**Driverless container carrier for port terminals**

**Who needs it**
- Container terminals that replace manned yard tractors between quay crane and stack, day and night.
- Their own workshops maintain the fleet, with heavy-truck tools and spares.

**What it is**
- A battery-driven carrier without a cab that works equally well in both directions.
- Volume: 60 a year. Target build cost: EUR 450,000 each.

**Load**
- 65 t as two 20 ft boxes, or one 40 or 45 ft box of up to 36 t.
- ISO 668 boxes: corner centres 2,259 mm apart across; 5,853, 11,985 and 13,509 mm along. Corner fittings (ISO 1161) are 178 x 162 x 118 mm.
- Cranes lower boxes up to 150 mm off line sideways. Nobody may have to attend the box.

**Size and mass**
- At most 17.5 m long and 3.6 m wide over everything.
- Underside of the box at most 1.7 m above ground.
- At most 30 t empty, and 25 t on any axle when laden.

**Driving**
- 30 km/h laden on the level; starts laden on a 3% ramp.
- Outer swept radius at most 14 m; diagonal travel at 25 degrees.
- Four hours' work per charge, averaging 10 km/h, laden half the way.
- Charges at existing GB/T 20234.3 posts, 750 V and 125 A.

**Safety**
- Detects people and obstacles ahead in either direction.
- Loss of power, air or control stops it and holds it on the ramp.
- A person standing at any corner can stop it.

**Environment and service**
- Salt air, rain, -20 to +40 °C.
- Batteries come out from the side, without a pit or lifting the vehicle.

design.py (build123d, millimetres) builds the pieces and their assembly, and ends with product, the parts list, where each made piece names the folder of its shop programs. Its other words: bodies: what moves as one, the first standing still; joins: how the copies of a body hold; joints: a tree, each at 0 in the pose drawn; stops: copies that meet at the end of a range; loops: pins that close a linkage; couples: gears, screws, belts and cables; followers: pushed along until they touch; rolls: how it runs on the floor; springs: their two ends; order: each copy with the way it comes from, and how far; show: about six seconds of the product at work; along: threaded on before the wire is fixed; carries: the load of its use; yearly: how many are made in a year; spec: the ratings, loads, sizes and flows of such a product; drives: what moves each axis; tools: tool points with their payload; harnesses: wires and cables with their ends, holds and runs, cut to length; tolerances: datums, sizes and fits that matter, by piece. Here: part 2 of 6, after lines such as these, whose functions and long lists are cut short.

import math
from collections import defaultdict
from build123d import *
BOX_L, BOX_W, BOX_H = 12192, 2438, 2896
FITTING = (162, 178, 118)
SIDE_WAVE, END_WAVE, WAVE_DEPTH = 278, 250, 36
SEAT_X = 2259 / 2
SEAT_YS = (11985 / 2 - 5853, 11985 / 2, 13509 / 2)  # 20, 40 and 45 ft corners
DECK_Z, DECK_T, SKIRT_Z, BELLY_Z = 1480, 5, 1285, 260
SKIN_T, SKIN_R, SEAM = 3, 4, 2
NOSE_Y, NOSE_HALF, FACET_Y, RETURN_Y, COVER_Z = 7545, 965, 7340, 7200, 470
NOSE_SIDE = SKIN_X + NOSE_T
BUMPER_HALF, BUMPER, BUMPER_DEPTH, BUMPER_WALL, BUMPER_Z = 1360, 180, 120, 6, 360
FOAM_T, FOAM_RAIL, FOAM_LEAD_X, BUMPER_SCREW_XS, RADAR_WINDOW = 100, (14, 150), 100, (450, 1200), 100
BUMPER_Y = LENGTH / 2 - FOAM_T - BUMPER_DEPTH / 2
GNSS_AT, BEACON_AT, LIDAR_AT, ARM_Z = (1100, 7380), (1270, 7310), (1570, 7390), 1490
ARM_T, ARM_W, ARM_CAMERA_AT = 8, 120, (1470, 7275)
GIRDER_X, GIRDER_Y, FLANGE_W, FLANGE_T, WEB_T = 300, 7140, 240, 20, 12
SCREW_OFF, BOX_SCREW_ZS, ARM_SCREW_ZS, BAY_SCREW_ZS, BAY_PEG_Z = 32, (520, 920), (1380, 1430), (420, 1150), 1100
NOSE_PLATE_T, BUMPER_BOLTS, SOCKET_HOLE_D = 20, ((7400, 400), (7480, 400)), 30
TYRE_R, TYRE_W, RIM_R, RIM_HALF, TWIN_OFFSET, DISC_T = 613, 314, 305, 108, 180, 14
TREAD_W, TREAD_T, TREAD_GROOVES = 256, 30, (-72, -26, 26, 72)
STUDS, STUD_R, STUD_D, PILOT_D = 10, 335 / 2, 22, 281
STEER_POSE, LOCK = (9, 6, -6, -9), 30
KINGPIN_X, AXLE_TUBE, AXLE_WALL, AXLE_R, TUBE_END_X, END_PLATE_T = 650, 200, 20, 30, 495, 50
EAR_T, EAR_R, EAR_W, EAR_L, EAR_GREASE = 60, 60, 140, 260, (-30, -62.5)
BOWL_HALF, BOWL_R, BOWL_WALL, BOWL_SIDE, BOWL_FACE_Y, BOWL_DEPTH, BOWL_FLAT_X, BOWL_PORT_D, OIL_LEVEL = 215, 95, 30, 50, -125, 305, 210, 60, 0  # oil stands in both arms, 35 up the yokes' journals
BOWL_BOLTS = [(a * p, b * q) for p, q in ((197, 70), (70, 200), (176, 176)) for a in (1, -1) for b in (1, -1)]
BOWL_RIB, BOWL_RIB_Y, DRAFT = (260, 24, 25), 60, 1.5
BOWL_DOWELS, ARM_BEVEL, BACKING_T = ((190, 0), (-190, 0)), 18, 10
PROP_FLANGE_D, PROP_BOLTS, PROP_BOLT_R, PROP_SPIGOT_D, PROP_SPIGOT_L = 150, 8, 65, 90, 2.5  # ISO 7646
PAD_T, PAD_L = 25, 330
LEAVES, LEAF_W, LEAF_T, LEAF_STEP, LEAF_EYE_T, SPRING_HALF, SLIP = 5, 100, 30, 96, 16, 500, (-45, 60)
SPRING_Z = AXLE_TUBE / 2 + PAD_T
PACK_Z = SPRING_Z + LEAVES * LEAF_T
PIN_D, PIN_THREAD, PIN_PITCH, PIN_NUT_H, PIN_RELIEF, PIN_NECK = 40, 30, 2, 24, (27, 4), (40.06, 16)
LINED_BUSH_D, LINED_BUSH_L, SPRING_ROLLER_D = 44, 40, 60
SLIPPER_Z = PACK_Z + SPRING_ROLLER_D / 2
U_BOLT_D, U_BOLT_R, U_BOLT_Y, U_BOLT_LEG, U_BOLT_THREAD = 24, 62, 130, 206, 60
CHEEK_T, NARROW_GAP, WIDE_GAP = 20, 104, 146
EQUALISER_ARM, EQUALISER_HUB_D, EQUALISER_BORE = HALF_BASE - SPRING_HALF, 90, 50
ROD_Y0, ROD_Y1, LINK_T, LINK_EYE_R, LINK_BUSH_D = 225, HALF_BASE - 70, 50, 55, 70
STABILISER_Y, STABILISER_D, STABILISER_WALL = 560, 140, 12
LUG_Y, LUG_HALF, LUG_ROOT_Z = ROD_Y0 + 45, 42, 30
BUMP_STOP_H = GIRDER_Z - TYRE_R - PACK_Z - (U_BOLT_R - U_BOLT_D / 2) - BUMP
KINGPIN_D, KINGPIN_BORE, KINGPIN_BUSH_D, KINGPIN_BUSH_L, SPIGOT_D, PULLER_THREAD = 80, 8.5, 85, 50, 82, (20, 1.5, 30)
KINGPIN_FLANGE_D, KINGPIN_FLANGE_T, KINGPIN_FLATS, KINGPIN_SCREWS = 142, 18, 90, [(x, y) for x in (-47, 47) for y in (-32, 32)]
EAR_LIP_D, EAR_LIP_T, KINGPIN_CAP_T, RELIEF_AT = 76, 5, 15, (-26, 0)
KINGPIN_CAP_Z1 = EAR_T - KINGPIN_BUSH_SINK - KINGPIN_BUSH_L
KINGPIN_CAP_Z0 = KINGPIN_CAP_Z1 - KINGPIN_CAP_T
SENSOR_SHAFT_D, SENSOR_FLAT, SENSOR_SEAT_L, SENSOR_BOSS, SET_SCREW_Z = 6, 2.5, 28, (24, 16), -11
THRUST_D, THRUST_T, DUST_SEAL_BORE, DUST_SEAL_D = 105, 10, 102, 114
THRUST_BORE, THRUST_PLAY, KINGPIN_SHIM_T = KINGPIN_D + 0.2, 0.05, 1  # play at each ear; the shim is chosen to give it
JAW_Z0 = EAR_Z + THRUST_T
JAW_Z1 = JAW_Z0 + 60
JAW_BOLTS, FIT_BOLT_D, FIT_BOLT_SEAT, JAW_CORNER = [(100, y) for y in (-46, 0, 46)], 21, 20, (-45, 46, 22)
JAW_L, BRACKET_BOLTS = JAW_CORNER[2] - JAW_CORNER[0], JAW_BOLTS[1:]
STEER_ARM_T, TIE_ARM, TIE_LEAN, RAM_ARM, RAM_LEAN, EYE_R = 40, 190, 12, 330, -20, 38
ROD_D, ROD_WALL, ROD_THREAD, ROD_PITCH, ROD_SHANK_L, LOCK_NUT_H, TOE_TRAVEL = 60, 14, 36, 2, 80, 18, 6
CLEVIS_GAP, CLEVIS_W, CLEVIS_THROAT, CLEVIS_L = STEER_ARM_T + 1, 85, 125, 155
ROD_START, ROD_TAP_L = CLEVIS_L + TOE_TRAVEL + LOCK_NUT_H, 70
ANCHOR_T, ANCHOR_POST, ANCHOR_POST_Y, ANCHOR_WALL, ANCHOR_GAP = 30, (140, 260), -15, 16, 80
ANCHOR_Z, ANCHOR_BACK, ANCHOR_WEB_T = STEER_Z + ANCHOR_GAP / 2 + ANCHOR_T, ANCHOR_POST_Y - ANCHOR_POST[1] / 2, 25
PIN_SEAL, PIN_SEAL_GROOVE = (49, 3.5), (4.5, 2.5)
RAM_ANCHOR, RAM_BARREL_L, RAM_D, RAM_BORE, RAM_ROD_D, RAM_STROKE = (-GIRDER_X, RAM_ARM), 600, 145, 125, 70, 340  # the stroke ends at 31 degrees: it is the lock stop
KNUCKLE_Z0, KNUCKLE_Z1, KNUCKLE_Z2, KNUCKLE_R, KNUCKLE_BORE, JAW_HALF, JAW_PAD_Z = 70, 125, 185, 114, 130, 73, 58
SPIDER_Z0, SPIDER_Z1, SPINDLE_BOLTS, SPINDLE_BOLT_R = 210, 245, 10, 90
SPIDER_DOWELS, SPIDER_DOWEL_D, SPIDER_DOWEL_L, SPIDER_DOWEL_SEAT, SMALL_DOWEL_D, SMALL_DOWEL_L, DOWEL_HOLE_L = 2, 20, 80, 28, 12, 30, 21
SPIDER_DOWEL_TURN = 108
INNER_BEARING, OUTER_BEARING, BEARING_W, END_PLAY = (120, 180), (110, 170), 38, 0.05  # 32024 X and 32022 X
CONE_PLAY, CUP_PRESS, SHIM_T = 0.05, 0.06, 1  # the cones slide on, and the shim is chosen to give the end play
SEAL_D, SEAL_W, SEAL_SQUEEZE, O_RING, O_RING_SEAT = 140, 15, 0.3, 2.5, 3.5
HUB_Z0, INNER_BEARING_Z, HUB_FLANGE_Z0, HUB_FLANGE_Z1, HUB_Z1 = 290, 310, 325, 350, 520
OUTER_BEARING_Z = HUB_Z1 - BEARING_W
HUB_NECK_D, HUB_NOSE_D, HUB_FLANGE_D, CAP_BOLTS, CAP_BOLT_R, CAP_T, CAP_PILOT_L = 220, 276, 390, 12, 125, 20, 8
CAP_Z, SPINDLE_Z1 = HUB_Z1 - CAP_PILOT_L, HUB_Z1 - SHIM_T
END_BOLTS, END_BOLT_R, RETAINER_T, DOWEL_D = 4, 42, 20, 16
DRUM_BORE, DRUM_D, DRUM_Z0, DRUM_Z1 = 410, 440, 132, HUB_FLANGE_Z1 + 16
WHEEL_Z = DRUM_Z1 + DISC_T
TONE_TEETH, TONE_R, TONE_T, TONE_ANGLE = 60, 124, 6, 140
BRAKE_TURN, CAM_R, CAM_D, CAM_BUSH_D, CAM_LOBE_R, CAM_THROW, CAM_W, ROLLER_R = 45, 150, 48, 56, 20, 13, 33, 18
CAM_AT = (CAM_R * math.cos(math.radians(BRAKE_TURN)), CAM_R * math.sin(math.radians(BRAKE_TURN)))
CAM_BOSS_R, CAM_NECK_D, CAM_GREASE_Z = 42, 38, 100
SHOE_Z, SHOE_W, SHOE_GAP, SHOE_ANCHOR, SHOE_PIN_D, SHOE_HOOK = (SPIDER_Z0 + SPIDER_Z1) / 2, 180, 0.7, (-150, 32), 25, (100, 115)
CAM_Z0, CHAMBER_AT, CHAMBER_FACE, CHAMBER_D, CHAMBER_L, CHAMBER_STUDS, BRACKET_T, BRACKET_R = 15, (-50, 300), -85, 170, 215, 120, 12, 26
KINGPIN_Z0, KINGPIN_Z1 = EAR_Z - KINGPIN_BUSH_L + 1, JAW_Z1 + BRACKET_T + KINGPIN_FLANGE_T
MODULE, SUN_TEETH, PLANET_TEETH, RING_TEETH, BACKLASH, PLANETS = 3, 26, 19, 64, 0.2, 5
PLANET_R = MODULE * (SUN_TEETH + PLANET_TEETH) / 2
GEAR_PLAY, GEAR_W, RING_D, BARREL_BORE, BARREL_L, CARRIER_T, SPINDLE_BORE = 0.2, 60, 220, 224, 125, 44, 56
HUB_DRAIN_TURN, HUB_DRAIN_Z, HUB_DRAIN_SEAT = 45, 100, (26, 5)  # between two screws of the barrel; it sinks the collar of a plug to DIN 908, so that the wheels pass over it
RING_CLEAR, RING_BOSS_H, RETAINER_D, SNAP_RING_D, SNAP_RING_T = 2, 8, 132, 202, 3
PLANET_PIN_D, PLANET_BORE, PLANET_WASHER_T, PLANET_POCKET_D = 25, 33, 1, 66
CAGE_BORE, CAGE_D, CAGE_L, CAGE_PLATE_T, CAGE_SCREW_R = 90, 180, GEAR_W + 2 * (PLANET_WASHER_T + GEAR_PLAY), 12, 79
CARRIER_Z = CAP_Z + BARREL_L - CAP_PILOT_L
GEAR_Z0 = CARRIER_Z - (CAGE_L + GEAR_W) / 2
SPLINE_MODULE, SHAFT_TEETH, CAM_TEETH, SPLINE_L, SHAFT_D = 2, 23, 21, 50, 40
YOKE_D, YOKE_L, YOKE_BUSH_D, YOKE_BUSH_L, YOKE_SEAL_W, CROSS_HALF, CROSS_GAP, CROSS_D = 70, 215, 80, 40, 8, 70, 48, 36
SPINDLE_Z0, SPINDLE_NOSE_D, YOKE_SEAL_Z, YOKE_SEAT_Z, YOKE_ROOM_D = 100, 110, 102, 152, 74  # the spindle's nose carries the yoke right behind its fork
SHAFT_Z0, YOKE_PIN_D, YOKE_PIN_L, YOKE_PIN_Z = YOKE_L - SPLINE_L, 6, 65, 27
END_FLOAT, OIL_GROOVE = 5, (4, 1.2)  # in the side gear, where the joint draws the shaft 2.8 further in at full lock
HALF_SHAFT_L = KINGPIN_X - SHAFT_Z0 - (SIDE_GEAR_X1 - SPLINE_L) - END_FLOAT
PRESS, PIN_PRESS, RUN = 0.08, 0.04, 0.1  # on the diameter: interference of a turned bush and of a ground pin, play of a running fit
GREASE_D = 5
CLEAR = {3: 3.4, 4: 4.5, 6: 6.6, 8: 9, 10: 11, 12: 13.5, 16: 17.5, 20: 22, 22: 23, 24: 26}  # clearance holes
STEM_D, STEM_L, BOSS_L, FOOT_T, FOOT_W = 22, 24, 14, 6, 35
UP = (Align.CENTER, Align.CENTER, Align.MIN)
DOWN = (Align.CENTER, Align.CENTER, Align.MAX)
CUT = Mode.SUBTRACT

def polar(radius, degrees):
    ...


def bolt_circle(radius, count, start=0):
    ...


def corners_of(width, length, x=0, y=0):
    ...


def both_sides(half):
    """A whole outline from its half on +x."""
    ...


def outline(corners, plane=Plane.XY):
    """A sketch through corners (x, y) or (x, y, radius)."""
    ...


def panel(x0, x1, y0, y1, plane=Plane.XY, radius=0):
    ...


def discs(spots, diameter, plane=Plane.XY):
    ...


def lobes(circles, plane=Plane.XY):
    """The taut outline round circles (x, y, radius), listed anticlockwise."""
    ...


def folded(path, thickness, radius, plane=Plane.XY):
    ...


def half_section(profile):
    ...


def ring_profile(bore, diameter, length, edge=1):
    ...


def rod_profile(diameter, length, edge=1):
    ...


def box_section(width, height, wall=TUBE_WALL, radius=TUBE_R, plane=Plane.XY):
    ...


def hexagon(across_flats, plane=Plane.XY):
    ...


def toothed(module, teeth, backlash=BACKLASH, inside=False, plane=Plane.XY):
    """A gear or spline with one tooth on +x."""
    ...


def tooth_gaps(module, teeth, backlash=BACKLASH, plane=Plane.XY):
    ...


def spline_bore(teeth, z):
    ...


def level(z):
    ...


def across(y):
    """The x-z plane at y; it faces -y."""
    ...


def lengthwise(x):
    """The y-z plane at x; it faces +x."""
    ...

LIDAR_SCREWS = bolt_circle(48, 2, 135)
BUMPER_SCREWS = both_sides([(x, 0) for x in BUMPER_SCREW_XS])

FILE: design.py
def make_bumper_bar():
    with BuildPart() as bar:
        extrude(box_section(BUMPER_DEPTH, BUMPER, BUMPER_WALL, 2 * BUMPER_WALL, Plane.YZ), BUMPER_HALF - DECK_T, both=True)
        extrude(discs([(0, 0), (FOAM_LEAD_X, 0)], STEM_D, Plane.XZ), BUMPER_DEPTH, both=True, mode=CUT)  # radar and leads
        extrude(discs(BUMPER_SCREWS, CLEAR[10], Plane.XZ), -BUMPER_DEPTH, mode=CUT)
        extrude(discs(BUMPER_SCREWS, SOCKET_HOLE_D, Plane.XZ), BUMPER_DEPTH, mode=CUT)  # for the spanner
    return bar.part


def make_bumper_cap():
    with BuildPart() as cap:
        with BuildSketch(Plane.YZ):
            RectangleRounded(BUMPER_DEPTH, BUMPER, 2 * BUMPER_WALL)
        extrude(amount=DECK_T / 2, both=True)
    return cap.part


def make_bumper_lug():
    y, z = BUMPER_BOLTS[0]
    with BuildPart() as lug:
        extrude(outline([(y - 40, z - 38, 20), (BUMPER_Y - BUMPER_DEPTH / 2, z - 38), (BUMPER_Y - BUMPER_DEPTH / 2, z + 38), (y - 40, z + 38, 20)], Plane.YZ), CHEEK_T / 2, both=True)
        extrude(discs(BUMPER_BOLTS, CLEAR[20], Plane.YZ), CHEEK_T, both=True, mode=CUT)
    return lug.part


def make_sensor_arm(hand):
    (x, y), y0, knee = LIDAR_AT, RETURN_Y + SEAM, NOSE_SIDE + 50
    plan = [(NOSE_SIDE, y0), (knee + 40, y0, 20), (x + 60, y - 40, 40), (x + 60, y + 60, 55), (x - 40, y + 60, 40), (knee, y0 + ARM_W, 20), (NOSE_SIDE, y0 + ARM_W)]
    with BuildPart() as arm:
        extrude(folded([(x + 70, ARM_Z), (NOSE_SIDE, ARM_Z), (NOSE_SIDE, ARM_SCREW_ZS[0] - 30)], ARM_T, 1.5 * ARM_T, across(hand * y)), 250, both=True)
        extrude(outline([(c[0], hand * c[1], *c[2:]) for c in plan]), ARM_Z, mode=Mode.INTERSECT)
        extrude(discs([(hand * (RETURN_Y + SCREW_OFF), z) for z in ARM_SCREW_ZS], CLEAR[8], lengthwise(NOSE_SIDE)), ARM_T, mode=CUT)
        extrude(discs([(x + u, hand * y + v) for u, v in LIDAR_SCREWS], CLEAR[6], level(ARM_Z)), -ARM_T, mode=CUT)
        extrude(discs([(ARM_CAMERA_AT[0], hand * ARM_CAMERA_AT[1])], STEM_D + 0.5, level(ARM_Z)), -ARM_T, mode=CUT)
    return arm.part


def make_right_sensor_arm():
    return make_sensor_arm(1)


def make_left_sensor_arm():
    return make_sensor_arm(-1)


def make_container():
    half_w, half_l, rail = BOX_W / 2 - 4, BOX_L / 2 - 4, 160
    with BuildPart() as box:
        extrude(panel(-half_w, half_w, -half_l, half_l, level(14)), BOX_H - 24)
        extrude(panel(50 - half_w, half_w - 50, 70 - half_l, half_l - 70, level(rail + 10)), BOX_H - rail - 60, mode=CUT)
        with BuildSketch(level(rail)):  # corrugated sides and front wall, recessed doors
            for hand in (1, -1):
                with Locations((hand * (half_w - WAVE_DEPTH / 2), 0)):
                    with GridLocations(0, SIDE_WAVE, 1, 42):
                        Trapezoid(208, WAVE_DEPTH, 28, rotation=90 * hand)
            with Locations((0, WAVE_DEPTH / 2 - half_l)):
                with GridLocations(END_WAVE, 0, 9, 1):
                    Trapezoid(145, WAVE_DEPTH, 65)
            with Locations((0, half_l)):
                Rectangle(BOX_W - 240, 90)
        extrude(amount=BOX_H - rail - 100, mode=CUT)
        extrude(discs(both_sides([(200, half_l - 22), (700, half_l - 22)]), 34, level(rail)), BOX_H - rail - 100)  # locking bars
        extrude(panel(-515, 515, -half_l, 3150 - half_l), 125, mode=CUT)  # gooseneck tunnel
        for z in (0, BOX_H - FITTING[2]):
            with Locations(*[(x, y, z) for x, y in corners_of(BOX_W - FITTING[0], BOX_L - FITTING[1])]):
                Box(*FITTING, align=UP)
            for hand in (1, -1):
                extrude(discs(both_sides([(SEAT_X, z + FITTING[2] / 2)]), 64, across(hand * BOX_L / 2)), 40, both=True, mode=CUT)
                extrude(discs(both_sides([(SEAT_YS[1], z + FITTING[2] / 2)]), 64, lengthwise(hand * BOX_W / 2)), 40, both=True, mode=CUT)
    return box.part


# ======== Axle housings and suspension
def pin_profile(name):
    """A headed pin that stands on z = 0 and points to -z. Its neck is tight in the first cheek, and the nut seats on its shoulder, clear of the second."""
    (neck, neck_l), shank, thread, shoulder = PIN_NECK, (PIN_D - RUN) / 2, PIN_THREAD / 2, -PIN_GRIPS[name] - PIN_PLAY
    tip = shoulder - PIN_NUT_H - 6
    return [(0, tip), (thread, tip, 1.5), (thread, shoulder), (shank, shoulder, 0.4), (shank, -neck_l - 1), (neck / 2, -neck_l), (neck / 2, 0), (28, 0), (28, 12, 1), (0, 12)]


def bush_profile(shaft, seat, length):
    """A bronze bush, bored over by as much as pressing it in closes it."""
    return ring_profile(shaft + PRESS, seat + PRESS, length)


PIN_GRIPS = {"Spring pin": NARROW_GAP + 2 * CHEEK_T, "Hanger pin": WIDE_GAP + 2 * CHEEK_T, "Steering pin": CLEVIS_W, "Anchor pin": ANCHOR_GAP + 2 * ANCHOR_T}
PIN_FLATS, PIN_PLAY = 46, 0.2
EQUALISER_HUB = ring_profile(EQUALISER_BORE, EQUALISER_HUB_D, NARROW_GAP + 2 * CHEEK_T)
EQUALISER_BUSH = bush_profile(PIN_D, EQUALISER_BORE, 50)
SPRING_ROLLER = ring_profile(LINED_BUSH_D, SPRING_ROLLER_D, NARROW_GAP - 1)
KINGPIN_BUSH = ring_profile(KINGPIN_D, KINGPIN_BUSH_D + PRESS, KINGPIN_BUSH_L, 0.5)
KINGPIN_CAP = [(0, KINGPIN_CAP_Z0), (EAR_LIP_D / 2 - 0.5, KINGPIN_CAP_Z0, 1), (EAR_LIP_D / 2 - 0.5, EAR_LIP_T), ((KINGPIN_BUSH_D + PRESS) / 2, EAR_LIP_T, 0.5),
               ((KINGPIN_BUSH_D + PRESS) / 2, KINGPIN_CAP_Z1, 0.3), (0, KINGPIN_CAP_Z1)]
SENSOR_CAP = [(0, KINGPIN_CAP_Z0 - SENSOR_BOSS[1]), (SENSOR_BOSS[0] / 2, KINGPIN_CAP_Z0 - SENSOR_BOSS[1], 1), (SENSOR_BOSS[0] / 2, KINGPIN_CAP_Z0), *KINGPIN_CAP[1:]]
YOKE_BUSH = bush_profile(YOKE_D, YOKE_BUSH_D, YOKE_BUSH_L)
CAM_BUSH = bush_profile(CAM_D, CAM_BUSH_D, KNUCKLE_Z2 - KNUCKLE_Z0)
THRUST_BEARING = ring_profile(THRUST_BORE, THRUST_D, THRUST_T - THRUST_PLAY, 0.5)
THRUST_WASHER = ring_profile(THRUST_BORE, THRUST_D, THRUST_T - THRUST_PLAY - KINGPIN_SHIM_T, 0.5)  # over the upper ear


def make_axle_tube(length):
    with BuildPart() as tube:
        extrude(box_section(AXLE_TUBE, AXLE_TUBE, AXLE_WALL, AXLE_R, Plane.YZ), length / 2, both=True)
    return tube.part


def make_axle_beam():
    return make_axle_tube(2 * TUBE_END_X)


def make_axle_arm():
    """Bevelled toward the bowl, for a weld through the whole wall."""
    with BuildPart() as arm:
        add(make_axle_tube(TUBE_END_X - BOWL_FLAT_X))
        chamfer(arm.faces().sort_by(Axis.X)[0].outer_wire().edges(), ARM_BEVEL)
    return arm.part


def make_backing_plate():
    """Welded on the bowl, it centres the arm and backs the root of its weld."""
    side = AXLE_TUBE - 2 * AXLE_WALL - 1
    with BuildPart() as plate:
        with BuildSketch():
            RectangleRounded(side, side, AXLE_R - AXLE_WALL)
            Circle(BOWL_PORT_D / 2 + 20, mode=CUT)
        extrude(amount=BACKING_T)
    return plate.part


def make_bowl_hollow(stock):
    wall = BOWL_WALL - stock * math.tan(math.radians(DRAFT))
    half = BOWL_HALF - wall
    side = half + BOWL_WALL - BOWL_SIDE
    with BuildPart() as hollow:
        extrude(panel(-side, side, -half, half, level(-stock), BOWL_R - wall), BOWL_DEPTH - BOWL_WALL + stock, taper=DRAFT)
        fillet(hollow.edges().group_by(Axis.Z)[-1], 20)
    return hollow.part


def make_bowl_casting(stock=0):
    """The centre of a driven axle as cast, open toward -z; stock lies on the flange."""
    lean = stock * math.tan(math.radians(DRAFT))
    outside, radius = BOWL_HALF + lean, BOWL_R + lean
    with BuildPart() as bowl:
        extrude(panel(-outside, outside, -outside, outside, level(-stock), radius), BOWL_DEPTH + stock, taper=DRAFT)
        fillet(bowl.edges().group_by(Axis.Z)[-1], 45)
        add(make_bowl_hollow(stock), mode=CUT)
        for y in (-BOWL_RIB_Y, BOWL_RIB_Y):
            extrude(panel(-BOWL_RIB[0] / 2, BOWL_RIB[0] / 2, y - BOWL_RIB[1] / 2, y + BOWL_RIB[1] / 2, level(BOWL_DEPTH), 8), BOWL_RIB[2], taper=DRAFT)
    return bowl.part


def make_axle_bowl():
    with BuildPart() as bowl:
        add(make_bowl_casting())
        Box(2 * BOWL_FLAT_X, 3 * BOWL_HALF, 3 * BOWL_DEPTH, mode=Mode.INTERSECT)
        extrude(discs([(0, -BOWL_FACE_Y)], BOWL_PORT_D, Plane.YZ), BOWL_HALF, both=True, mode=CUT)
        extrude(discs(BOWL_BOLTS, 12), 30, mode=CUT)
        extrude(discs(BOWL_DOWELS, SMALL_DOWEL_D), DOWEL_HOLE_L, mode=CUT)
        extrude(discs([(0, -BOWL_FACE_Y)], 20, Plane.XZ), -BOWL_HALF, mode=CUT)  # oil drain
        extrude(discs([(0, -BOWL_FACE_Y)], 10, Plane.XZ), BOWL_HALF, mode=CUT)  # breather
        extrude(discs([(0, -OIL_LEVEL)], 20), BOWL_DEPTH, mode=CUT)  # filler
    return bowl.part


def make_axle_end_plate():
    with BuildPart() as plate:
        with BuildSketch():
            RectangleRounded(AXLE_TUBE - 16, AXLE_TUBE, AXLE_R)
            Circle(YOKE_BUSH_D / 2, mode=CUT)
        extrude(amount=END_PLATE_T)
    return plate.part


def make_axle_ear():
    side = EAR_W / 2 - 20
    with BuildPart() as ear:
        extrude(lobes([(0, 0, EAR_R), (-130, side, 20), (20 - EAR_L, side - 5, 20), (20 - EAR_L, 5 - side, 20), (-130, -side, 20)]), EAR_T)
        Cylinder(EAR_LIP_D / 2, EAR_T, align=UP, mode=CUT)
        extrude(discs([(0, 0)], KINGPIN_BUSH_D, level(EAR_LIP_T)), EAR_T, mode=CUT)
        extrude(discs([(EAR_GREASE[0], EAR_T / 2)], 10, Plane.XZ), EAR_W / 2, mode=CUT)  # grease nipple
    return ear.part


def make_ram_anchor():
    """Two of them form a fork that holds the ram's eye; the tie rod passes between them."""
    side, back = ANCHOR_POST[0] / 2, ANCHOR_BACK
    with BuildPart() as anchor:
        extrude(lobes([(0, RAM_ARM, 45), (-side, LUG_Y, 10), (-side, back, 10), (side, back, 10), (side, LUG_Y, 10)]), ANCHOR_T)
        extrude(discs([(0, RAM_ARM)], PIN_D), ANCHOR_T, mode=CUT)
        Cylinder(ANCHOR_T, ANCHOR_T, align=UP, mode=CUT)  # drains saddle and post
    return anchor.part


def make_anchor_post():
    with BuildPart() as post:
        extrude(box_section(*ANCHOR_POST, ANCHOR_WALL, 2 * ANCHOR_WALL), ANCHOR_GAP)
    return post.part


def make_spring_pad():
    """Waisted over the tube, to clear the weld of a driven axle's arm."""
    wide, waist = U_BOLT_R + 26, LEAF_W / 2 + 10
    end = [(waist, 80, 10), (wide, 108, 10), (wide, PAD_L / 2, 20)]
    with BuildPart() as pad:
        extrude(outline(both_sides([*[(x, -y, r) for x, y, r in end[::-1]], *end])), PAD_T)
        extrude(discs([(0, 0), *corners_of(2 * U_BOLT_R, 2 * U_BOLT_Y)], CLEAR[24]), PAD_T, mode=CUT)  # centre bolt and U-bolts
    return pad.part


def make_lug(lower_edge):
    """A plate that carries the stabiliser's pin; its upper edge dips under the nuts of the U-bolts."""
    upper_edge = [(LUG_Y, LUG_HALF, 38), (ROD_Y0 - 40, LUG_HALF, 20), (AXLE_TUBE / 2 + 55, LUG_ROOT_Z, 20), (AXLE_TUBE / 2, LUG_ROOT_Z)]
    with BuildPart() as lug:
        extrude(outline(lower_edge + upper_edge, Plane.YZ), ANCHOR_T / 2, both=True)
        extrude(discs([(ROD_Y0, 0)], PIN_D, Plane.YZ), ANCHOR_T, both=True, mode=CUT)
    return lug.part


def make_rod_lug():
    return make_lug([(AXLE_TUBE / 2, AXLE_R - AXLE_TUBE / 2), (LUG_Y, -LUG_HALF, 38)])


def make_anchor_cheek():
    """Two cheeks and two webs make a closed saddle round the lower half of the axle tube, which leads the ram's reaction into its side walls."""
    half = AXLE_TUBE / 2
    return make_lug([(half, -half, AXLE_R), (-half, -half, AXLE_R), (-half, 0), (ANCHOR_BACK, 0, 20), (ANCHOR_BACK, ANCHOR_Z), (LUG_Y, ANCHOR_Z)])


def make_anchor_web():
    with BuildPart() as web:
        Box(ANCHOR_GAP, ANCHOR_WEB_T, -ANCHOR_Z, align=DOWN)
    return web.part


def make_leaf_spring():
    """Five leaves with a top pad. Each end of the main leaf runs under a roller, and is drawn out and wrapped over it as a keeper."""
    eye_y, eye_l = SPRING_HALF + sum(SLIP) / 2, SLIP[1] - SLIP[0]
    steps = [(PAD_L / 2 + 10 + LEAF_STEP * k, SPRING_Z + LEAF_T * (k + rise)) for k in range(LEAVES) for rise in (0, 1)]
    with BuildPart() as spring:
        with BuildSketch(Plane.YZ):
            Polygon(*both_sides(steps), align=None)
            with Locations(*both_sides([(eye_y, SLIPPER_Z)])):
                SlotCenterToCenter(eye_l, SPRING_ROLLER_D + 2 * LEAF_EYE_T)
                SlotCenterToCenter(eye_l, SPRING_ROLLER_D + RUN, mode=CUT)
        extrude(amount=LEAF_W / 2, both=True)
        with BuildSketch(Plane.XZ):
            with Locations((0, PACK_Z)):
                Circle(U_BOLT_R - U_BOLT_D / 2)
                Rectangle(2 * U_BOLT_R, U_BOLT_R, align=(Align.CENTER, Align.MIN), mode=Mode.INTERSECT)
        extrude(amount=PAD_L / 2, both=True)
        extrude(discs([(0, 0)], CLEAR[24] - 1, level(SPRING_Z)), -15)  # head of the centre bolt
    return spring.part


def make_u_bolt():
    with BuildPart() as bolt:
        with BuildLine(Plane.XZ):
            Line((U_BOLT_R, -U_BOLT_LEG), (U_BOLT_R, 0))
            CenterArc((0, 0), U_BOLT_R, 0, 180)
            Line((-U_BOLT_R, 0), (-U_BOLT_R, -U_BOLT_LEG))
        sweep(discs([(U_BOLT_R, 0)], U_BOLT_D, level(-U_BOLT_LEG)))
    return bolt.part


def make_equaliser_cheek():
    with BuildPart() as cheek:
        extrude(lobes([(EQUALISER_ARM, 0, 45), (0, 15, 80), (-EQUALISER_ARM, 0, 45), (0, -15, 80)], Plane.YZ), CHEEK_T / 2, both=True)
        extrude(discs(both_sides([(EQUALISER_ARM, 0)]), PIN_D, Plane.YZ), CHEEK_T, both=True, mode=CUT)
        extrude(discs([(0, 0)], EQUALISER_HUB_D + 0.4, Plane.YZ), CHEEK_T, both=True, mode=CUT)
    return cheek.part


def make_turned(profile):
    with BuildPart() as piece:
        revolve(half_section(profile), Axis.Z)
    return piece.part


def make_thrust_washer():
    return make_turned(THRUST_WASHER)


def make_kingpin_shim():
    """Between thrust washer and upper jaw, it sets the knuckle's end play; the dust seal centres it."""
    with BuildPart() as shim:
        with BuildSketch():
            Circle(THRUST_D / 2)
            Circle(KINGPIN_D / 2 + 0.25, mode=CUT)
        extrude(amount=KINGPIN_SHIM_T)
    return shim.part


def make_spring_roller():
    return make_turned(SPRING_ROLLER)


def make_sun_thrust_bush():
    return make_turned(SUN_THRUST_BUSH)


def make_equaliser_bush():
    return make_turned(EQUALISER_BUSH)


def oil_grooves():
    width, depth = OIL_GROOVE
    with BuildSketch() as grooves:
        for turn in (45, -45):
            Rectangle(YOKE_D + 2 * depth, width, rotation=turn)
    return grooves.sketch


def make_yoke_bush():
    """Four grooves lead the oil along the journal to the seal."""
    with BuildPart() as bush:
        revolve(half_section(YOKE_BUSH), Axis.Z)
        extrude(oil_grooves(), YOKE_BUSH_L, mode=CUT)
    return bush.part


def make_planet_pin():
    return make_turned(PLANET_PIN)


def make_shoe_pin():
    return make_turned(SHOE_PIN)


def make_greased(profile, diameter, z):
    """A turned sleeve with a hole for grease toward -y."""
    with BuildPart() as sleeve:
        revolve(half_section(profile), Axis.Z)
        extrude(discs([(0, z)], diameter, Plane.XZ), profile[1][0], mode=CUT)
    return sleeve.part


def make_cam_bush():
    return make_greased(CAM_BUSH, GREASE_D, CAM_GREASE_Z - KNUCKLE_Z0)

def make_kingpin_bush():
    return make_greased(KINGPIN_BUSH, 2 * GREASE_D, EAR_T / 2 - KINGPIN_CAP_Z1)


def make_kingpin_cap(profile=KINGPIN_CAP):
    """It shuts the ear's bore toward the cardan joint, caught between the ear's lip and the bush. Spent grease leaves by its relief valve."""
    with BuildPart() as cap:
        revolve(half_section(profile), Axis.Z)
        extrude(discs([RELIEF_AT], 10, level(KINGPIN_CAP_Z0)), KINGPIN_CAP_T, mode=CUT)
    return cap.part


def make_sensor_cap():
    """A set screw in its boss clamps the shaft of the angle sensor by its flat."""
    with BuildPart() as cap:
        add(make_kingpin_cap(SENSOR_CAP))
        extrude(discs([(0, 0)], SENSOR_SHAFT_D, level(KINGPIN_CAP_Z1)), -SENSOR_SEAT_L, mode=CUT)
        extrude(discs([(0, SET_SCREW_Z)], 5, Plane.XZ), SENSOR_BOSS[0], mode=CUT)
    return cap.part


def make_equaliser_hub():
    return make_greased(EQUALISER_HUB, 10, NARROW_GAP / 2 + CHEEK_T)


def make_pin(name):
    shoulder = -PIN_GRIPS[name] - PIN_PLAY
    with BuildPart() as pin:
        revolve(half_section(pin_profile(name)), Axis.Z)
        revolve(panel(PIN_RELIEF[0] / 2, PIN_D / 2, shoulder - PIN_RELIEF[1], shoulder, Plane.XZ), Axis.Z, mode=CUT)  # thread relief
        Box(PIN_FLATS, 2 * PIN_D, 4 * PIN_GRIPS[name], mode=Mode.INTERSECT)  # spanner flats
    return pin.part


def make_anchor_pin():
    return make_pin("Anchor pin")


def make_steering_pin():
    return make_pin("Steering pin")


def make_hanger_pin():
    return make_pin("Hanger pin")


def make_spring_pin():
    return make_pin("Spring pin")


def make_tie_rod(lean):
    """Tapped right-hand at one end and left-hand at the other: turning it sets the toe."""
    start, end = ROD_START, tie_length(lean) - ROD_START
    with BuildPart() as tube:
        with BuildSketch(lengthwise(start)):
            Circle(ROD_D / 2)
            Circle(ROD_D / 2 - ROD_WALL, mode=CUT)
        extrude(amount=end - start)
        for x, way in ((start, 1), (end, -1)):
            extrude(discs([(0, 0)], ROD_THREAD, lengthwise(x)), way * ROD_TAP_L, mode=CUT)
    return tube.part


def make_outer_tie_rod():
    return make_tie_rod(-TIE_LEAN)


def make_inner_tie_rod():
    return make_tie_rod(TIE_LEAN)


def make_stabiliser_arm():
    """Two of them locate an axle; the tube that joins them twists when the body rolls."""
    with BuildPart() as arm:
        extrude(lobes([(ROD_Y0, 0, LINK_EYE_R), (STABILISER_Y, -5, STABILISER_D / 2 + 15), (ROD_Y1, 0, LINK_EYE_R), (STABILISER_Y, 5, STABILISER_D / 2 + 15)]), LINK_T / 2, both=True)
        extrude(discs([(ROD_Y0, 0), (ROD_Y1, 0)], LINK_BUSH_D), LINK_T, both=True, mode=CUT)
    return arm.part


def make_stabiliser_tube():
    with BuildPart() as tube:
        with BuildSketch(Plane.YZ):
            Circle(STABILISER_D / 2)
            Circle(STABILISER_D / 2 - STABILISER_WALL, mode=CUT)
        extrude(amount=GIRDER_X - LINK_T / 2, both=True)
    return tube.part


def make_link_bush(width):
    with BuildPart() as bush:
        Cylinder((LINK_BUSH_D + PRESS) / 2, LINK_T)
        chamfer(bush.edges().filter_by(GeomType.CIRCLE), 1)
        Cylinder(PIN_D / 2 + 7, width)
        Cylinder(PIN_D / 2, width, mode=CUT)
    return bush.part


def make_rod_end(width):
    """The ram's eye with its bearing; the shank points along +x."""
    with BuildPart() as end:
        Cylinder(EYE_R, width - 16)
        Cylinder(PIN_D / 2 + 7, width - RUN)
        extrude(discs([(0, 0)], ROD_D, Plane.YZ), RAM_PORTS[0])
        Cylinder(PIN_D / 2, width, mode=CUT)
    return end.part


def make_clevis():
    """A forged fork; its threaded shank points along +x."""
    middle, (width, depth) = sum(PIN_SEAL) / 2, PIN_SEAL_GROOVE
    with BuildPart() as clevis:
        extrude(lobes([(0, 0, EYE_R), (CLEVIS_THROAT + 15, 5 - ROD_D / 2, 5), (CLEVIS_THROAT + 15, ROD_D / 2 - 5, 5)]), CLEVIS_W / 2, both=True)
        Box(2 * CLEVIS_THROAT, 2 * EYE_R, CLEVIS_GAP, mode=CUT)
        extrude(discs([(0, 0)], ROD_D - 4, lengthwise(CLEVIS_L)), -15)
        extrude(discs([(0, 0)], ROD_THREAD, lengthwise(CLEVIS_L)), ROD_SHANK_L)
        Cylinder(PIN_D / 2, CLEVIS_W, mode=CUT)
        revolve(panel(middle - width / 2, middle + width / 2, -CLEVIS_GAP / 2 - depth, CLEVIS_GAP / 2 + depth, Plane.XZ), Axis.Z, mode=CUT)  # a seal in each cheek
    return clevis.part


def make_bump_stop():
    with BuildPart() as stop:
        revolve(half_section([(0, -BUMP_STOP_H), (36, -BUMP_STOP_H, 12), (50, -6), (50, 0), (6, 0), (6, 16), (0, 16)]), Axis.Z)
    return stop.part


# ======== Steering
def kingpin_profile(plate, bore=0):
    """A flanged trunnion: journal, seat that is shrunk into the jaw, neck through the plate that lies on the jaw, and flange that is screwed down over both."""
    journal, seat, neck, under = (KINGPIN_D - RUN) / 2, (KINGPIN_D + PRESS) / 2, (SPIGOT_D - RUN) / 2, JAW_Z1 + plate
    return [(bore / 2, KINGPIN_Z0), (journal, KINGPIN_Z0, 1), (journal, JAW_Z0), (seat, JAW_Z0 + 1), (seat, JAW_Z1 + 1), (neck, JAW_Z1 + 3), (neck, under),
            (KINGPIN_FLANGE_D / 2, under, 1), (KINGPIN_FLANGE_D / 2, under + KINGPIN_FLANGE_T, 1), (bore / 2, under + KINGPIN_FLANGE_T)]


KINGPIN, LOWER_KINGPIN = kingpin_profile(BRACKET_T, KINGPIN_BORE), kingpin_profile(STEER_ARM_T)
RAM_L = round(KINGPIN_X + RAM_LEAN * math.cos(math.radians(LOCK)) - RAM_ANCHOR[0]) + 1  # at half stroke
PISTON_X, PISTON_L = RAM_BARREL_L - 80 - RAM_STROKE / 2, 50
RAM_ENDS = (PISTON_X - RAM_STROKE / 2 - 15, PISTON_X + RAM_STROKE / 2 + 15)
RAM_PORTS, RAM_PORT_Z = (RAM_ENDS[0], RAM_ENDS[0] + 50), RAM_D / 2 + 32


def make_knuckle_casting(stock=0):
    """The knuckle before boring, parted at KNUCKLE_Z1; stock lies on the faces that are milled."""
    slope, top = 1 / 50, JAW_Z1 + 5.5
    cam = (*CAM_AT, CAM_BOSS_R - 2)
    corners = [(x, y, 12) for x, y in corners_of(2 * (JAW_HALF - 12), 2 * top - 23.5)]
    z, x, radius = JAW_CORNER
    jaw = [(top, KNUCKLE_Z1), (top - slope * (KNUCKLE_Z1 + JAW_L), -JAW_L), (JAW_Z0 - 6 + slope * (JAW_L + KNUCKLE_Z0), -JAW_L),
           (JAW_Z0 - 6, KNUCKLE_Z0, 20), (JAW_Z0 - 36, KNUCKLE_Z0), (JAW_Z0 - 36, KNUCKLE_Z1)]
    with BuildPart() as knuckle:
        for hand in (1, -1):
            extrude(outline([(hand * c[0], *c[1:]) for c in jaw], Plane.YZ), JAW_HALF, both=True)
        extrude(lobes([(-x, z, radius), (x, z, radius), (JAW_HALF - 10, KNUCKLE_Z1 + 20, 10), (10 - JAW_HALF, KNUCKLE_Z1 + 20, 10)], Plane.XZ), top, both=True, mode=Mode.INTERSECT)
        extrude(lobes([(0, 0, KNUCKLE_R + 2), corners[0], corners[2], (*CAM_AT, CAM_BOSS_R), corners[3], corners[1]], level(KNUCKLE_Z1)).faces()[0].__neg__(),
                KNUCKLE_Z1 - KNUCKLE_Z0, taper=DRAFT)
        extrude(lobes([(0, 0, KNUCKLE_R), cam], level(KNUCKLE_Z1)), KNUCKLE_Z2 - KNUCKLE_Z1 + stock, taper=DRAFT)
    return knuckle.part


def make_knuckle():
    with BuildPart() as knuckle:
        add(make_knuckle_casting())
        Box(4 * KNUCKLE_R, 2 * JAW_Z1, 4 * KNUCKLE_Z2, mode=Mode.INTERSECT)
        extrude(panel(-JAW_Z0, JAW_Z0, -2 * EAR_R, JAW_PAD_Z + 10, Plane.YZ, 10), JAW_HALF, both=True, mode=CUT)  # thrust faces
        Cylinder(KINGPIN_D / 2, 2 * JAW_Z1, rotation=(90, 0, 0), mode=CUT)
        extrude(discs([(0, 0)], KNUCKLE_BORE), KNUCKLE_Z2, mode=CUT)
        extrude(discs([CAM_AT], CAM_BUSH_D), KNUCKLE_Z2, mode=CUT)
        extrude(discs(bolt_circle(SPINDLE_BOLT_R, SPINDLE_BOLTS, BRAKE_TURN + 18), 16, level(KNUCKLE_Z2)), -40, mode=CUT)
        extrude(discs(bolt_circle(SPINDLE_BOLT_R, SPIDER_DOWELS, BRAKE_TURN + SPIDER_DOWEL_TURN), SPIDER_DOWEL_D, level(KNUCKLE_Z2)), -SPIDER_DOWEL_SEAT, mode=CUT)
        for hand in (1, -1):
            extrude(discs([(x, z) for z, x in JAW_BOLTS], 20, across(hand * JAW_Z1)), hand * 55, mode=CUT)
            extrude(discs([(x, z) for z, x in KINGPIN_SCREWS], 16, across(hand * JAW_Z1)), hand * 40, mode=CUT)
        extrude(discs([(x, z) for z, x in JAW_BOLTS], FIT_BOLT_D, across(-JAW_Z1)), -FIT_BOLT_SEAT, mode=CUT)
        extrude(discs([(0, 0)], 10, Plane((*CAM_AT, CAM_GREASE_Z), z_dir=(*CAM_AT, 0))), CAM_BOSS_R + 5, mode=CUT)  # grease nipple
    return knuckle.part


def make_trunnion(profile):
    top = level(profile[-1][1])
    with BuildPart() as pin:
        revolve(half_section(profile), Axis.Z)
        extrude(discs(KINGPIN_SCREWS, CLEAR[16], top), -KINGPIN_FLANGE_T, mode=CUT)
        extrude(discs([(0, 0)], PULLER_THREAD[0], top), -PULLER_THREAD[2], mode=CUT)  # for the puller; the angle sensor or a plug shuts it
    return pin.part


def make_kingpin():
    with BuildPart() as pin:
        add(make_trunnion(KINGPIN))
        Box(2 * KINGPIN_FLANGE_D, KINGPIN_FLATS, 4 * KINGPIN_Z1, mode=Mode.INTERSECT)  # clears the bend of the chamber bracket
    return pin.part


def make_lower_kingpin():
    return make_trunnion(LOWER_KINGPIN)


def make_steering_arm(lean):
    (x, y), tip = JAW_BOLTS[-1], LINED_BUSH_D / 2 + 22
    with BuildPart() as arm:
        extrude(outline([(-JAW_L, -y - 26, 50), (x + 26, -y - 26, 20), (x + 26, y + 26, 20), (64, y + 46, 40), (56, TIE_ARM + 15, 100), (RAM_LEAN + tip - 5, RAM_ARM + tip, 40),
                         (RAM_LEAN - tip, RAM_ARM + tip, 40), (-JAW_L - 8, y + 26, 100)]), STEER_ARM_T / 2, both=True)
        for spots, diameter in (([(0, 0)], SPIGOT_D), (JAW_BOLTS, FIT_BOLT_D), (KINGPIN_SCREWS, CLEAR[16]), ([(lean, TIE_ARM), (RAM_LEAN, RAM_ARM)], LINED_BUSH_D)):
            extrude(discs(spots, diameter), STEER_ARM_T, both=True, mode=CUT)
    return arm.part


def make_outer_steering_arm():
    return make_steering_arm(-TIE_LEAN)


def make_inner_steering_arm():
    return make_steering_arm(TIE_LEAN)


def make_ram_barrel():
    with BuildPart() as barrel:
        add(make_rod_end(ANCHOR_GAP - 1))
        extrude(discs([(0, 0)], RAM_D, lengthwise(RAM_PORTS[0] - 40)), RAM_BARREL_L - RAM_PORTS[0] + 40)
        extrude(discs([(x, 0) for x in (*RAM_PORTS, RAM_ENDS[1])], 32), RAM_PORT_Z)
        extrude(discs([(0, RAM_PORT_Z - 16)], 16, lengthwise(RAM_PORTS[1])), RAM_ENDS[1] - RAM_PORTS[1])  # pipe to the rod side
        extrude(discs([(0, 0)], RAM_BORE, lengthwise(PISTON_X)), (RAM_STROKE + PISTON_L) / 2, both=True, mode=CUT)
        extrude(discs([(0, 0)], RAM_ROD_D, lengthwise(PISTON_X)), RAM_BARREL_L, mode=CUT)
        extrude(discs([(x, 0) for x in RAM_ENDS], 8), RAM_PORT_Z - 10, mode=CUT)
        extrude(discs([(x, 0) for x in RAM_PORTS], 6, level(RAM_PORT_Z)), -22, mode=CUT)
        extrude(discs([(0, RAM_PORT_Z - 16)], 7, lengthwise(RAM_PORTS[1])), RAM_ENDS[1] - RAM_PORTS[1], mode=CUT)
    return barrel.part


def make_ram_rod():
    with BuildPart() as rod:
        add(make_clevis())
        extrude(discs([(0, 0)], RAM_ROD_D - RUN, lengthwise(CLEVIS_L)), RAM_L - PISTON_X - CLEVIS_L)
        extrude(discs([(0, 0)], RAM_BORE - RUN, lengthwise(RAM_L - PISTON_X)), PISTON_L / 2, both=True)
    return rod.part


def make_angle_sensor():
    with BuildPart() as sensor:
        revolve(half_section([(3, -10), (PULLER_THREAD[0] / 2, -10), (PULLER_THREAD[0] / 2, 0), (20, 0), (20, 24, 2), (6, 24), (6, 34), (0, 34), (0, 18), (8, 18), (8, 10), (3, 10)]), Axis.Z)
    return sensor.part


def make_angle_sensor_shaft():
    """Its magnet floats 1 each way in the sensor, more than the knuckle's end play."""
    tip, radius = AXLE_TUBE / 2 + KINGPIN_CAP_Z1 - SENSOR_SEAT_L + 3 - KINGPIN_Z1, (SENSOR_SHAFT_D - 0.04) / 2
    with BuildPart() as shaft:
        revolve(half_section([(0, tip), (radius, tip, 0.4), (radius, 11), (7.5, 11), (7.5, 17), (0, 17)]), Axis.Z)
        extrude(panel(-radius, radius, -SENSOR_SHAFT_D, -SENSOR_FLAT, level(tip)), 10, mode=CUT)
    return shaft.part


# ======== Wheel ends
CONE_SEATS = [((INNER_BEARING[0] - CONE_PLAY) / 2, INNER_BEARING_Z), ((INNER_BEARING[0] - CONE_PLAY) / 2, INNER_BEARING_Z + 45),
              ((OUTER_BEARING[0] - CONE_PLAY) / 2, OUTER_BEARING_Z - 10), ((OUTER_BEARING[0] - CONE_PLAY) / 2, SPINDLE_Z1, 1)]
SPINDLE = [(YOKE_BUSH_D / 2, SPINDLE_Z0, 1), (SPINDLE_NOSE_D / 2, SPINDLE_Z0, 1), (SPINDLE_NOSE_D / 2, KNUCKLE_Z2 - 10),
           ((KNUCKLE_BORE - RUN) / 2, KNUCKLE_Z2 - 10, 1), ((KNUCKLE_BORE - RUN) / 2, KNUCKLE_Z2), (110, KNUCKLE_Z2, 1), (110, SPIDER_Z0, 1),
           (SEAL_D / 2, SPIDER_Z0), (SEAL_D / 2, INNER_BEARING_Z, 2), *CONE_SEATS, (SPINDLE_BORE / 2, SPINDLE_Z1), (SPINDLE_BORE / 2, YOKE_L + 1),
           (YOKE_ROOM_D / 2, YOKE_L + 1), (YOKE_ROOM_D / 2, YOKE_SEAT_Z), (YOKE_BUSH_D / 2, YOKE_SEAT_Z)]
INNER_SEAT_D, OUTER_SEAT_D, CAP_PILOT_D = INNER_BEARING[1] - CUP_PRESS, OUTER_BEARING[1] - CUP_PRESS, BARREL_BORE - RUN
HUB = [(INNER_SEAT_D / 2, HUB_Z0, 1), (HUB_NECK_D / 2, HUB_Z0, 1), (HUB_NECK_D / 2, HUB_FLANGE_Z0), (HUB_FLANGE_D / 2, HUB_FLANGE_Z0), (HUB_FLANGE_D / 2 - 1, HUB_FLANGE_Z1),
       (PILOT_D / 2 - 0.1, HUB_FLANGE_Z1), (PILOT_D / 2 - 0.1, WHEEL_Z + 20), (HUB_NOSE_D / 2, WHEEL_Z + 20), (HUB_NOSE_D / 2, CAP_Z), (CAP_PILOT_D / 2, CAP_Z),
       (CAP_PILOT_D / 2, HUB_Z1, 1), (OUTER_SEAT_D / 2, HUB_Z1, 1), (OUTER_SEAT_D / 2, OUTER_BEARING_Z), (77, OUTER_BEARING_Z), (77, OUTER_BEARING_Z - 12),
       (98, OUTER_BEARING_Z - 36), (98, INNER_BEARING_Z + BEARING_W + 30), (82, INNER_BEARING_Z + BEARING_W + 12), (82, INNER_BEARING_Z + BEARING_W),
       (INNER_SEAT_D / 2, INNER_BEARING_Z + BEARING_W)]
DRUM_STEP_Z = SHOE_Z + SHOE_W / 2 + 4.5
DRUM = [(DRUM_BORE / 2, DRUM_Z0), (DRUM_D / 2 + 4, DRUM_Z0), (DRUM_D / 2 - 1, DRUM_STEP_Z + 14), (197, DRUM_Z1), (PILOT_D / 2, DRUM_Z1), (PILOT_D / 2, HUB_FLANGE_Z1),
        (HUB_FLANGE_D / 2 + 2, HUB_FLANGE_Z1), (HUB_FLANGE_D / 2 + 2, DRUM_STEP_Z), (DRUM_BORE / 2, DRUM_STEP_Z)]
HUB_CAP = [(0, 53), (70, 53), (70, CAP_PILOT_L + 1), (BARREL_BORE / 2, CAP_PILOT_L + 1), (BARREL_BORE / 2, 0, O_RING_SEAT), (HUB_NOSE_D / 2, 0, 1), (HUB_NOSE_D / 2, CAP_T, 1),
           (100, CAP_T), (88, 68, 3), (0, 68)]
GEAR_BARREL = [(BARREL_BORE / 2, 0, O_RING_SEAT), (HUB_NOSE_D / 2, 0, 1), (HUB_NOSE_D / 2, BARREL_L, 1), (BARREL_BORE / 2, BARREL_L, O_RING_SEAT)]
RING_BLANK = ring_profile(MODULE * (RING_TEETH - 1.6), RING_D, CARRIER_Z - HUB_Z1 - 2 * RING_CLEAR, 0.5)
RING_GROOVES = (RING_BOSS_H - SNAP_RING_T - RING_CLEAR, RETAINER_T - RING_CLEAR)  # a snap ring on each side of the ring carrier's teeth
BARREL_DOWELS, PROP_HOLES = bolt_circle(CAP_BOLT_R, 2, 180 / CAP_BOLTS), bolt_circle(PROP_BOLT_R, PROP_BOLTS, 180 / PROP_BOLTS)
PLANET_CARRIER = [(0, 14), (CAGE_BORE / 2, 14), (CAGE_BORE / 2, -CAGE_L, 1), (CAGE_D / 2, -CAGE_L, 1), (CAGE_D / 2, 0), (CAP_PILOT_D / 2, 0, 1), (CAP_PILOT_D / 2, CAP_PILOT_L),
                  (HUB_NOSE_D / 2, CAP_PILOT_L, 1), (HUB_NOSE_D / 2, CAP_PILOT_L + CAP_T, 1), (108, CAP_PILOT_L + CAP_T), (102, CARRIER_T, 1), (0, CARRIER_T)]
CAGE_SCREWS = bolt_circle(CAGE_SCREW_R, PLANETS, 180 / PLANETS)
PLANET_PIN = [(0, -CAGE_L - CAGE_PLATE_T), (PLANET_PIN_D / 2 - 0.01, -CAGE_L - CAGE_PLATE_T, 1), (PLANET_PIN_D / 2 - 0.01, -1), ((PLANET_PIN_D + PIN_PRESS) / 2, 0),
              ((PLANET_PIN_D + PIN_PRESS) / 2, CARRIER_T, 1), (0, CARRIER_T)]
SUN_THRUST_BUSH = [(25.5, 0), ((SPINDLE_BORE + PRESS) / 2, 0, 1), ((SPINDLE_BORE + PRESS) / 2, RETAINER_T), (32, RETAINER_T), (32, GEAR_Z0 - GEAR_PLAY - HUB_Z1, 0.5),
                   (25.5, GEAR_Z0 - GEAR_PLAY - HUB_Z1)]
SHOE_PIN = rod_profile(SHOE_PIN_D + PIN_PRESS, 66)
CAM_SPLINE_D, SHAFT_SPLINE_D = SPLINE_MODULE * (CAM_TEETH + 2), SPLINE_MODULE * (SHAFT_TEETH + 2)
CAMSHAFT = [(0, CAM_Z0), (CAM_SPLINE_D / 2, CAM_Z0, 1), (CAM_SPLINE_D / 2, CAM_Z0 + 30), (18, CAM_Z0 + 30), (18, CAM_Z0 + 54), ((CAM_D - RUN) / 2, CAM_Z0 + 54),
            ((CAM_D - RUN) / 2, KNUCKLE_Z2 + 0.3), (30, KNUCKLE_Z2 + 0.3), (30, KNUCKLE_Z2 + 10), (CAM_NECK_D / 2, KNUCKLE_Z2 + 10), (CAM_NECK_D / 2, SHOE_Z - CAM_W / 2), (0, SHOE_Z - CAM_W / 2)]


def shaft_profile(length):
    """Waisted between its splines, so that the hob runs out."""
    tip, waist = SHAFT_SPLINE_D / 2, SHAFT_D / 2
    return [(0, 0), (tip, 0, 1), (tip, SPLINE_L), (waist, SPLINE_L + 12), (waist, length - SPLINE_L - 12), (tip, length - SPLINE_L), (tip, length, 1), (0, length)]


def make_tyre():
    """The casing; with its tread it is bought as one tyre."""
    half, crown = TYRE_W / 2, TYRE_R - TREAD_T
    outside = [(RIM_R - 1.5, RIM_HALF - 30), (RIM_R - 1.5, RIM_HALF), (RIM_R + 32, RIM_HALF), (470, half + 2, 70), (crown, TREAD_W / 2)]
    inside = [(crown - 20, TREAD_W / 2 - 15), (400, TREAD_W / 2 - 15)]
    with BuildPart() as tyre:
        revolve(outline([*outside, *[(c[0], -c[1], *c[2:]) for c in (inside + outside)[::-1]], *inside], Plane.XZ), Axis.Z)
    return tyre.part


def make_tyre_tread():
    with BuildPart() as tread:
        Cylinder(TYRE_R, TREAD_W)
        chamfer(tread.edges().filter_by(GeomType.CIRCLE), TREAD_T / 2)
        Cylinder(TYRE_R - TREAD_T, TREAD_W, mode=CUT)
        for z in TREAD_GROOVES:
            revolve(panel(TYRE_R - 16, TYRE_R, z - 6, z + 6, Plane.XZ), Axis.Z, mode=CUT)
    return tread.part


def make_wheel_rim():
    z0, z1, well = TWIN_OFFSET - RIM_HALF, TWIN_OFFSET + RIM_HALF, RIM_R - 8
    with BuildPart() as rim:
        revolve(half_section([(well, z0 - 14, 5), (RIM_R + 26, z0 - 14, 5), (RIM_R + 26, z0), (RIM_R, z0), (RIM_R, z1), (RIM_R + 26, z1), (RIM_R + 26, z1 + 14, 5), (well, z1 + 14, 5)]), Axis.Z)
        revolve(half_section([(PILOT_D / 2, 0), (222, 0, 14), (well + 2, 110), (well + 2, 140), (well - 12, 140), (well - 12, 114), (215, DISC_T, 10), (PILOT_D / 2, DISC_T)]), Axis.Z)
        extrude(discs(bolt_circle(STUD_R, STUDS), 26), DISC_T, mode=CUT)
        extrude(discs(bolt_circle(256, 5, 18), 44), 120, mode=CUT)  # hand holes
    return rim.part


def make_wheel_stud():
    with BuildPart() as stud:
        revolve(half_section([(0, -6), (15, -6, 1), (15, 0), (11.53, 0), (11.53, 24), (STUD_D / 2, 25), (STUD_D / 2, 104, 1), (0, 104)]), Axis.Z)
    return stud.part


def make_wheel_nut():
    with BuildPart() as nut:
        Cylinder(22, 7, align=UP)
        extrude(hexagon(32), 27)
        Cylinder(STUD_D / 2, 27, align=UP, mode=CUT)
    return nut.part


def make_spindle():
    with BuildPart() as spindle:
        revolve(half_section(SPINDLE), Axis.Z)
        extrude(discs(bolt_circle(SPINDLE_BOLT_R, SPINDLE_BOLTS, 18), CLEAR[16]), SPIDER_Z0, mode=CUT)
        extrude(discs(bolt_circle(SPINDLE_BOLT_R, SPIDER_DOWELS, SPIDER_DOWEL_TURN), SPIDER_DOWEL_D), SPIDER_Z0, mode=CUT)
        extrude(discs(bolt_circle(END_BOLT_R, END_BOLTS, -BRAKE_TURN), 12, level(SPINDLE_Z1)), -30, mode=CUT)
        extrude(discs(bolt_circle(END_BOLT_R, END_BOLTS), DOWEL_D, level(SPINDLE_Z1)), -25, mode=CUT)
    return spindle.part


def make_hub():
    with BuildPart() as hub:
        revolve(half_section(HUB), Axis.Z)
        extrude(discs(bolt_circle(STUD_R, STUDS), CLEAR[22]), HUB_FLANGE_Z1, mode=CUT)
        extrude(discs(bolt_circle(CAP_BOLT_R, CAP_BOLTS), 10, level(CAP_Z)), -25, mode=CUT)
        extrude(discs(BARREL_DOWELS, SMALL_DOWEL_D, level(CAP_Z)), -DOWEL_HOLE_L, mode=CUT)
    return hub.part


def make_brake_drum():
    with BuildPart() as drum:
        revolve(half_section(DRUM), Axis.Z)
        extrude(discs(bolt_circle(STUD_R, STUDS), CLEAR[22] + 1), DRUM_Z1, mode=CUT)
    return drum.part


def make_bearing_cone(bore, diameter):
    """Inner ring with its rollers; the large end stands on z = 0."""
    with BuildPart() as cone:
        revolve(half_section([(bore / 2, 0, 2), (bore / 2 + 14, 0), (diameter / 2 - 5, 9), (diameter / 2 - 12, BEARING_W - 2), (bore / 2, BEARING_W - 2)]), Axis.Z)
    return cone.part


def make_bearing_cup(diameter):
    with BuildPart() as cup:
        revolve(half_section([(diameter / 2 - 5, 9 + END_PLAY), (diameter / 2, 9 + END_PLAY), (diameter / 2, BEARING_W, 2), (diameter / 2 - 12, BEARING_W),
                              (diameter / 2 - 12, BEARING_W - 2 + END_PLAY)]), Axis.Z)
    return cup.part


def make_shaft_seal(bore, diameter, width):
    """As moulded: its lip is under the shaft's size and its jacket over the seat's. The oil lies toward +z."""
    wall, lip, jacket = max(1, (diameter - bore) / 20), bore / 2 - SEAL_SQUEEZE, (diameter + SEAL_SQUEEZE) / 2
    with BuildPart() as seal:
        revolve(half_section([(bore / 2 + wall, 0), (jacket, 0), (jacket, width), (jacket - wall, width), (jacket - wall, 1.5 * wall), (bore / 2 + 2 * wall, 1.5 * wall),
                              (lip + 1.5 * wall, width - 2), (lip, width - 2), (lip, width - 4)]), Axis.Z)
    return seal.part


def make_tone_ring():
    with BuildPart() as ring:
        with BuildSketch():
            Circle(TONE_R + 9)
            Circle((HUB_NECK_D - PRESS) / 2, mode=CUT)
            with PolarLocations(TONE_R + 5, TONE_TEETH):
                Rectangle(18, 7, mode=CUT)
        extrude(amount=TONE_T)
    return ring.part


def make_wheel_sensor():
    with BuildPart() as sensor:
        revolve(half_section([(0, SPIDER_Z0 - 10), (8, SPIDER_Z0 - 10, 1), (8, HUB_Z0 + 1, 1), (0, HUB_Z0 + 1)]), Axis.Z)
    return sensor.part


def make_bearing_retainer():
    with BuildPart() as retainer:
        Cylinder(RETAINER_D / 2, RETAINER_T, align=UP)
        extrude(discs(bolt_circle(END_BOLT_R, END_BOLTS), CLEAR[12]), RETAINER_T, mode=CUT)
    return retainer.part


def make_bearing_shim():
    with BuildPart() as shim:
        Cylinder(OUTER_BEARING[0] / 2 - 1, SHIM_T, align=UP)
        for spots, diameter in (([(0, 0)], SPINDLE_BORE + 2), (bolt_circle(END_BOLT_R, 2 * END_BOLTS), DOWEL_D + 1)):
            extrude(discs(spots, diameter), SHIM_T, mode=CUT)
    return shim.part


def make_o_ring(bore, cord):
    with BuildPart() as ring:
        Torus((bore + cord) / 2, cord / 2)
    return ring.part


def make_hub_cap():
    with BuildPart() as cap:
        revolve(half_section(HUB_CAP), Axis.Z)
        extrude(discs(bolt_circle(CAP_BOLT_R, CAP_BOLTS // 2), CLEAR[10]), CAP_T, mode=CUT)
    return cap.part


def make_gear_barrel():
    with BuildPart() as barrel:
        revolve(half_section(GEAR_BARREL), Axis.Z)
        extrude(discs(bolt_circle(CAP_BOLT_R, CAP_BOLTS), CLEAR[10]), BARREL_L, mode=CUT)
        extrude(discs(BARREL_DOWELS, SMALL_DOWEL_D), BARREL_L, mode=CUT)  # right through, so that the reamer reaches the hub
        drain = Plane((*polar(HUB_NOSE_D / 2, HUB_DRAIN_TURN), HUB_DRAIN_Z), z_dir=(*polar(-1, HUB_DRAIN_TURN), 0))
        for diameter, depth in ((20, HUB_NOSE_D / 2), HUB_DRAIN_SEAT):
            extrude(discs([(0, 0)], diameter, drain), depth, mode=CUT)
    return barrel.part


def make_planet_carrier():
    with BuildPart() as carrier:
        revolve(half_section(PLANET_CARRIER), Axis.Z)
        extrude(discs(bolt_circle(CAP_BOLT_R, CAP_BOLTS), CLEAR[10]), CARRIER_T, mode=CUT)
        extrude(discs(bolt_circle(PLANET_R, PLANETS), PLANET_PIN_D), CARRIER_T, mode=CUT)
        extrude(discs(bolt_circle(PLANET_R, PLANETS), PLANET_POCKET_D), -CAGE_L, mode=CUT)
        extrude(discs(CAGE_SCREWS, 10, level(-CAGE_L)), 28, mode=CUT)
        extrude(discs(BARREL_DOWELS, SMALL_DOWEL_D), CARRIER_T, mode=CUT)
        extrude(discs([(0, 0)], 20), CARRIER_T, mode=CUT)  # thrust plug, oil filler
    return carrier.part


# ======== Hub gears, shafts and final drive
def make_cage_plate():
    """Screwed to the carrier's posts, it holds the inner ends of the planet pins."""
    with BuildPart() as plate:
        Cylinder(CAGE_D / 2, CAGE_PLATE_T, align=UP)
        for spots, diameter in (([(0, 0)], CAGE_BORE), (bolt_circle(PLANET_R, PLANETS), PLANET_PIN_D), (CAGE_SCREWS, CLEAR[10])):
            extrude(discs(spots, diameter), CAGE_PLATE_T, mode=CUT)
    return plate.part


def make_ring_carrier():
    with BuildPart() as carrier:
        Cylinder(RETAINER_D / 2, RING_BOSS_H, align=UP)  # only this boss meets the bearing
        extrude(toothed(MODULE, RING_TEETH, 0.1, plane=level(RING_BOSS_H)), RETAINER_T - RING_BOSS_H)
        extrude(discs([(0, 0)], SPINDLE_BORE), RETAINER_T, mode=CUT)
        extrude(discs(bolt_circle(END_BOLT_R, END_BOLTS), CLEAR[12]), RETAINER_T, mode=CUT)
        extrude(discs(bolt_circle(END_BOLT_R, END_BOLTS, BRAKE_TURN), DOWEL_D), RETAINER_T, mode=CUT)
    return carrier.part


def make_ring_gear():
    with BuildPart() as ring:
        revolve(half_section(RING_BLANK), Axis.Z)
        extrude(toothed(MODULE, RING_TEETH, 0, True), BARREL_L, mode=CUT)
        for z in RING_GROOVES:
            extrude(discs([(0, 0)], SNAP_RING_D, level(z)), SNAP_RING_T, mode=CUT)
    return ring.part


def make_snap_ring():
    with BuildPart() as ring:
        revolve(panel(SNAP_RING_D / 2 - 5, SNAP_RING_D / 2, 0.05, SNAP_RING_T - 0.05, Plane.XZ), Axis.Z, 325)
    return ring.part


def make_sun_gear():
    with BuildPart() as sun:
        extrude(toothed(MODULE, SUN_TEETH), GEAR_W)
        extrude(spline_bore(SHAFT_TEETH, 0), GEAR_W, mode=CUT)
    return sun.part


def make_planet_gear():
    with BuildPart() as planet:
        extrude(toothed(MODULE, PLANET_TEETH), GEAR_W)
        Cylinder(PLANET_BORE / 2, GEAR_W, align=UP, mode=CUT)
    return planet.part

def make_splined_shaft(length):
    with BuildPart() as shaft:
        revolve(half_section(shaft_profile(length)), Axis.Z)
        extrude(tooth_gaps(SPLINE_MODULE, SHAFT_TEETH, 0.1), length, mode=CUT)
        extrude(discs([(0, YOKE_PIN_Z)], YOKE_PIN_D, Plane.YZ), YOKE_D, both=True, mode=CUT)
    return shaft.part


def make_half_shaft():
    return make_splined_shaft(HALF_SHAFT_L)
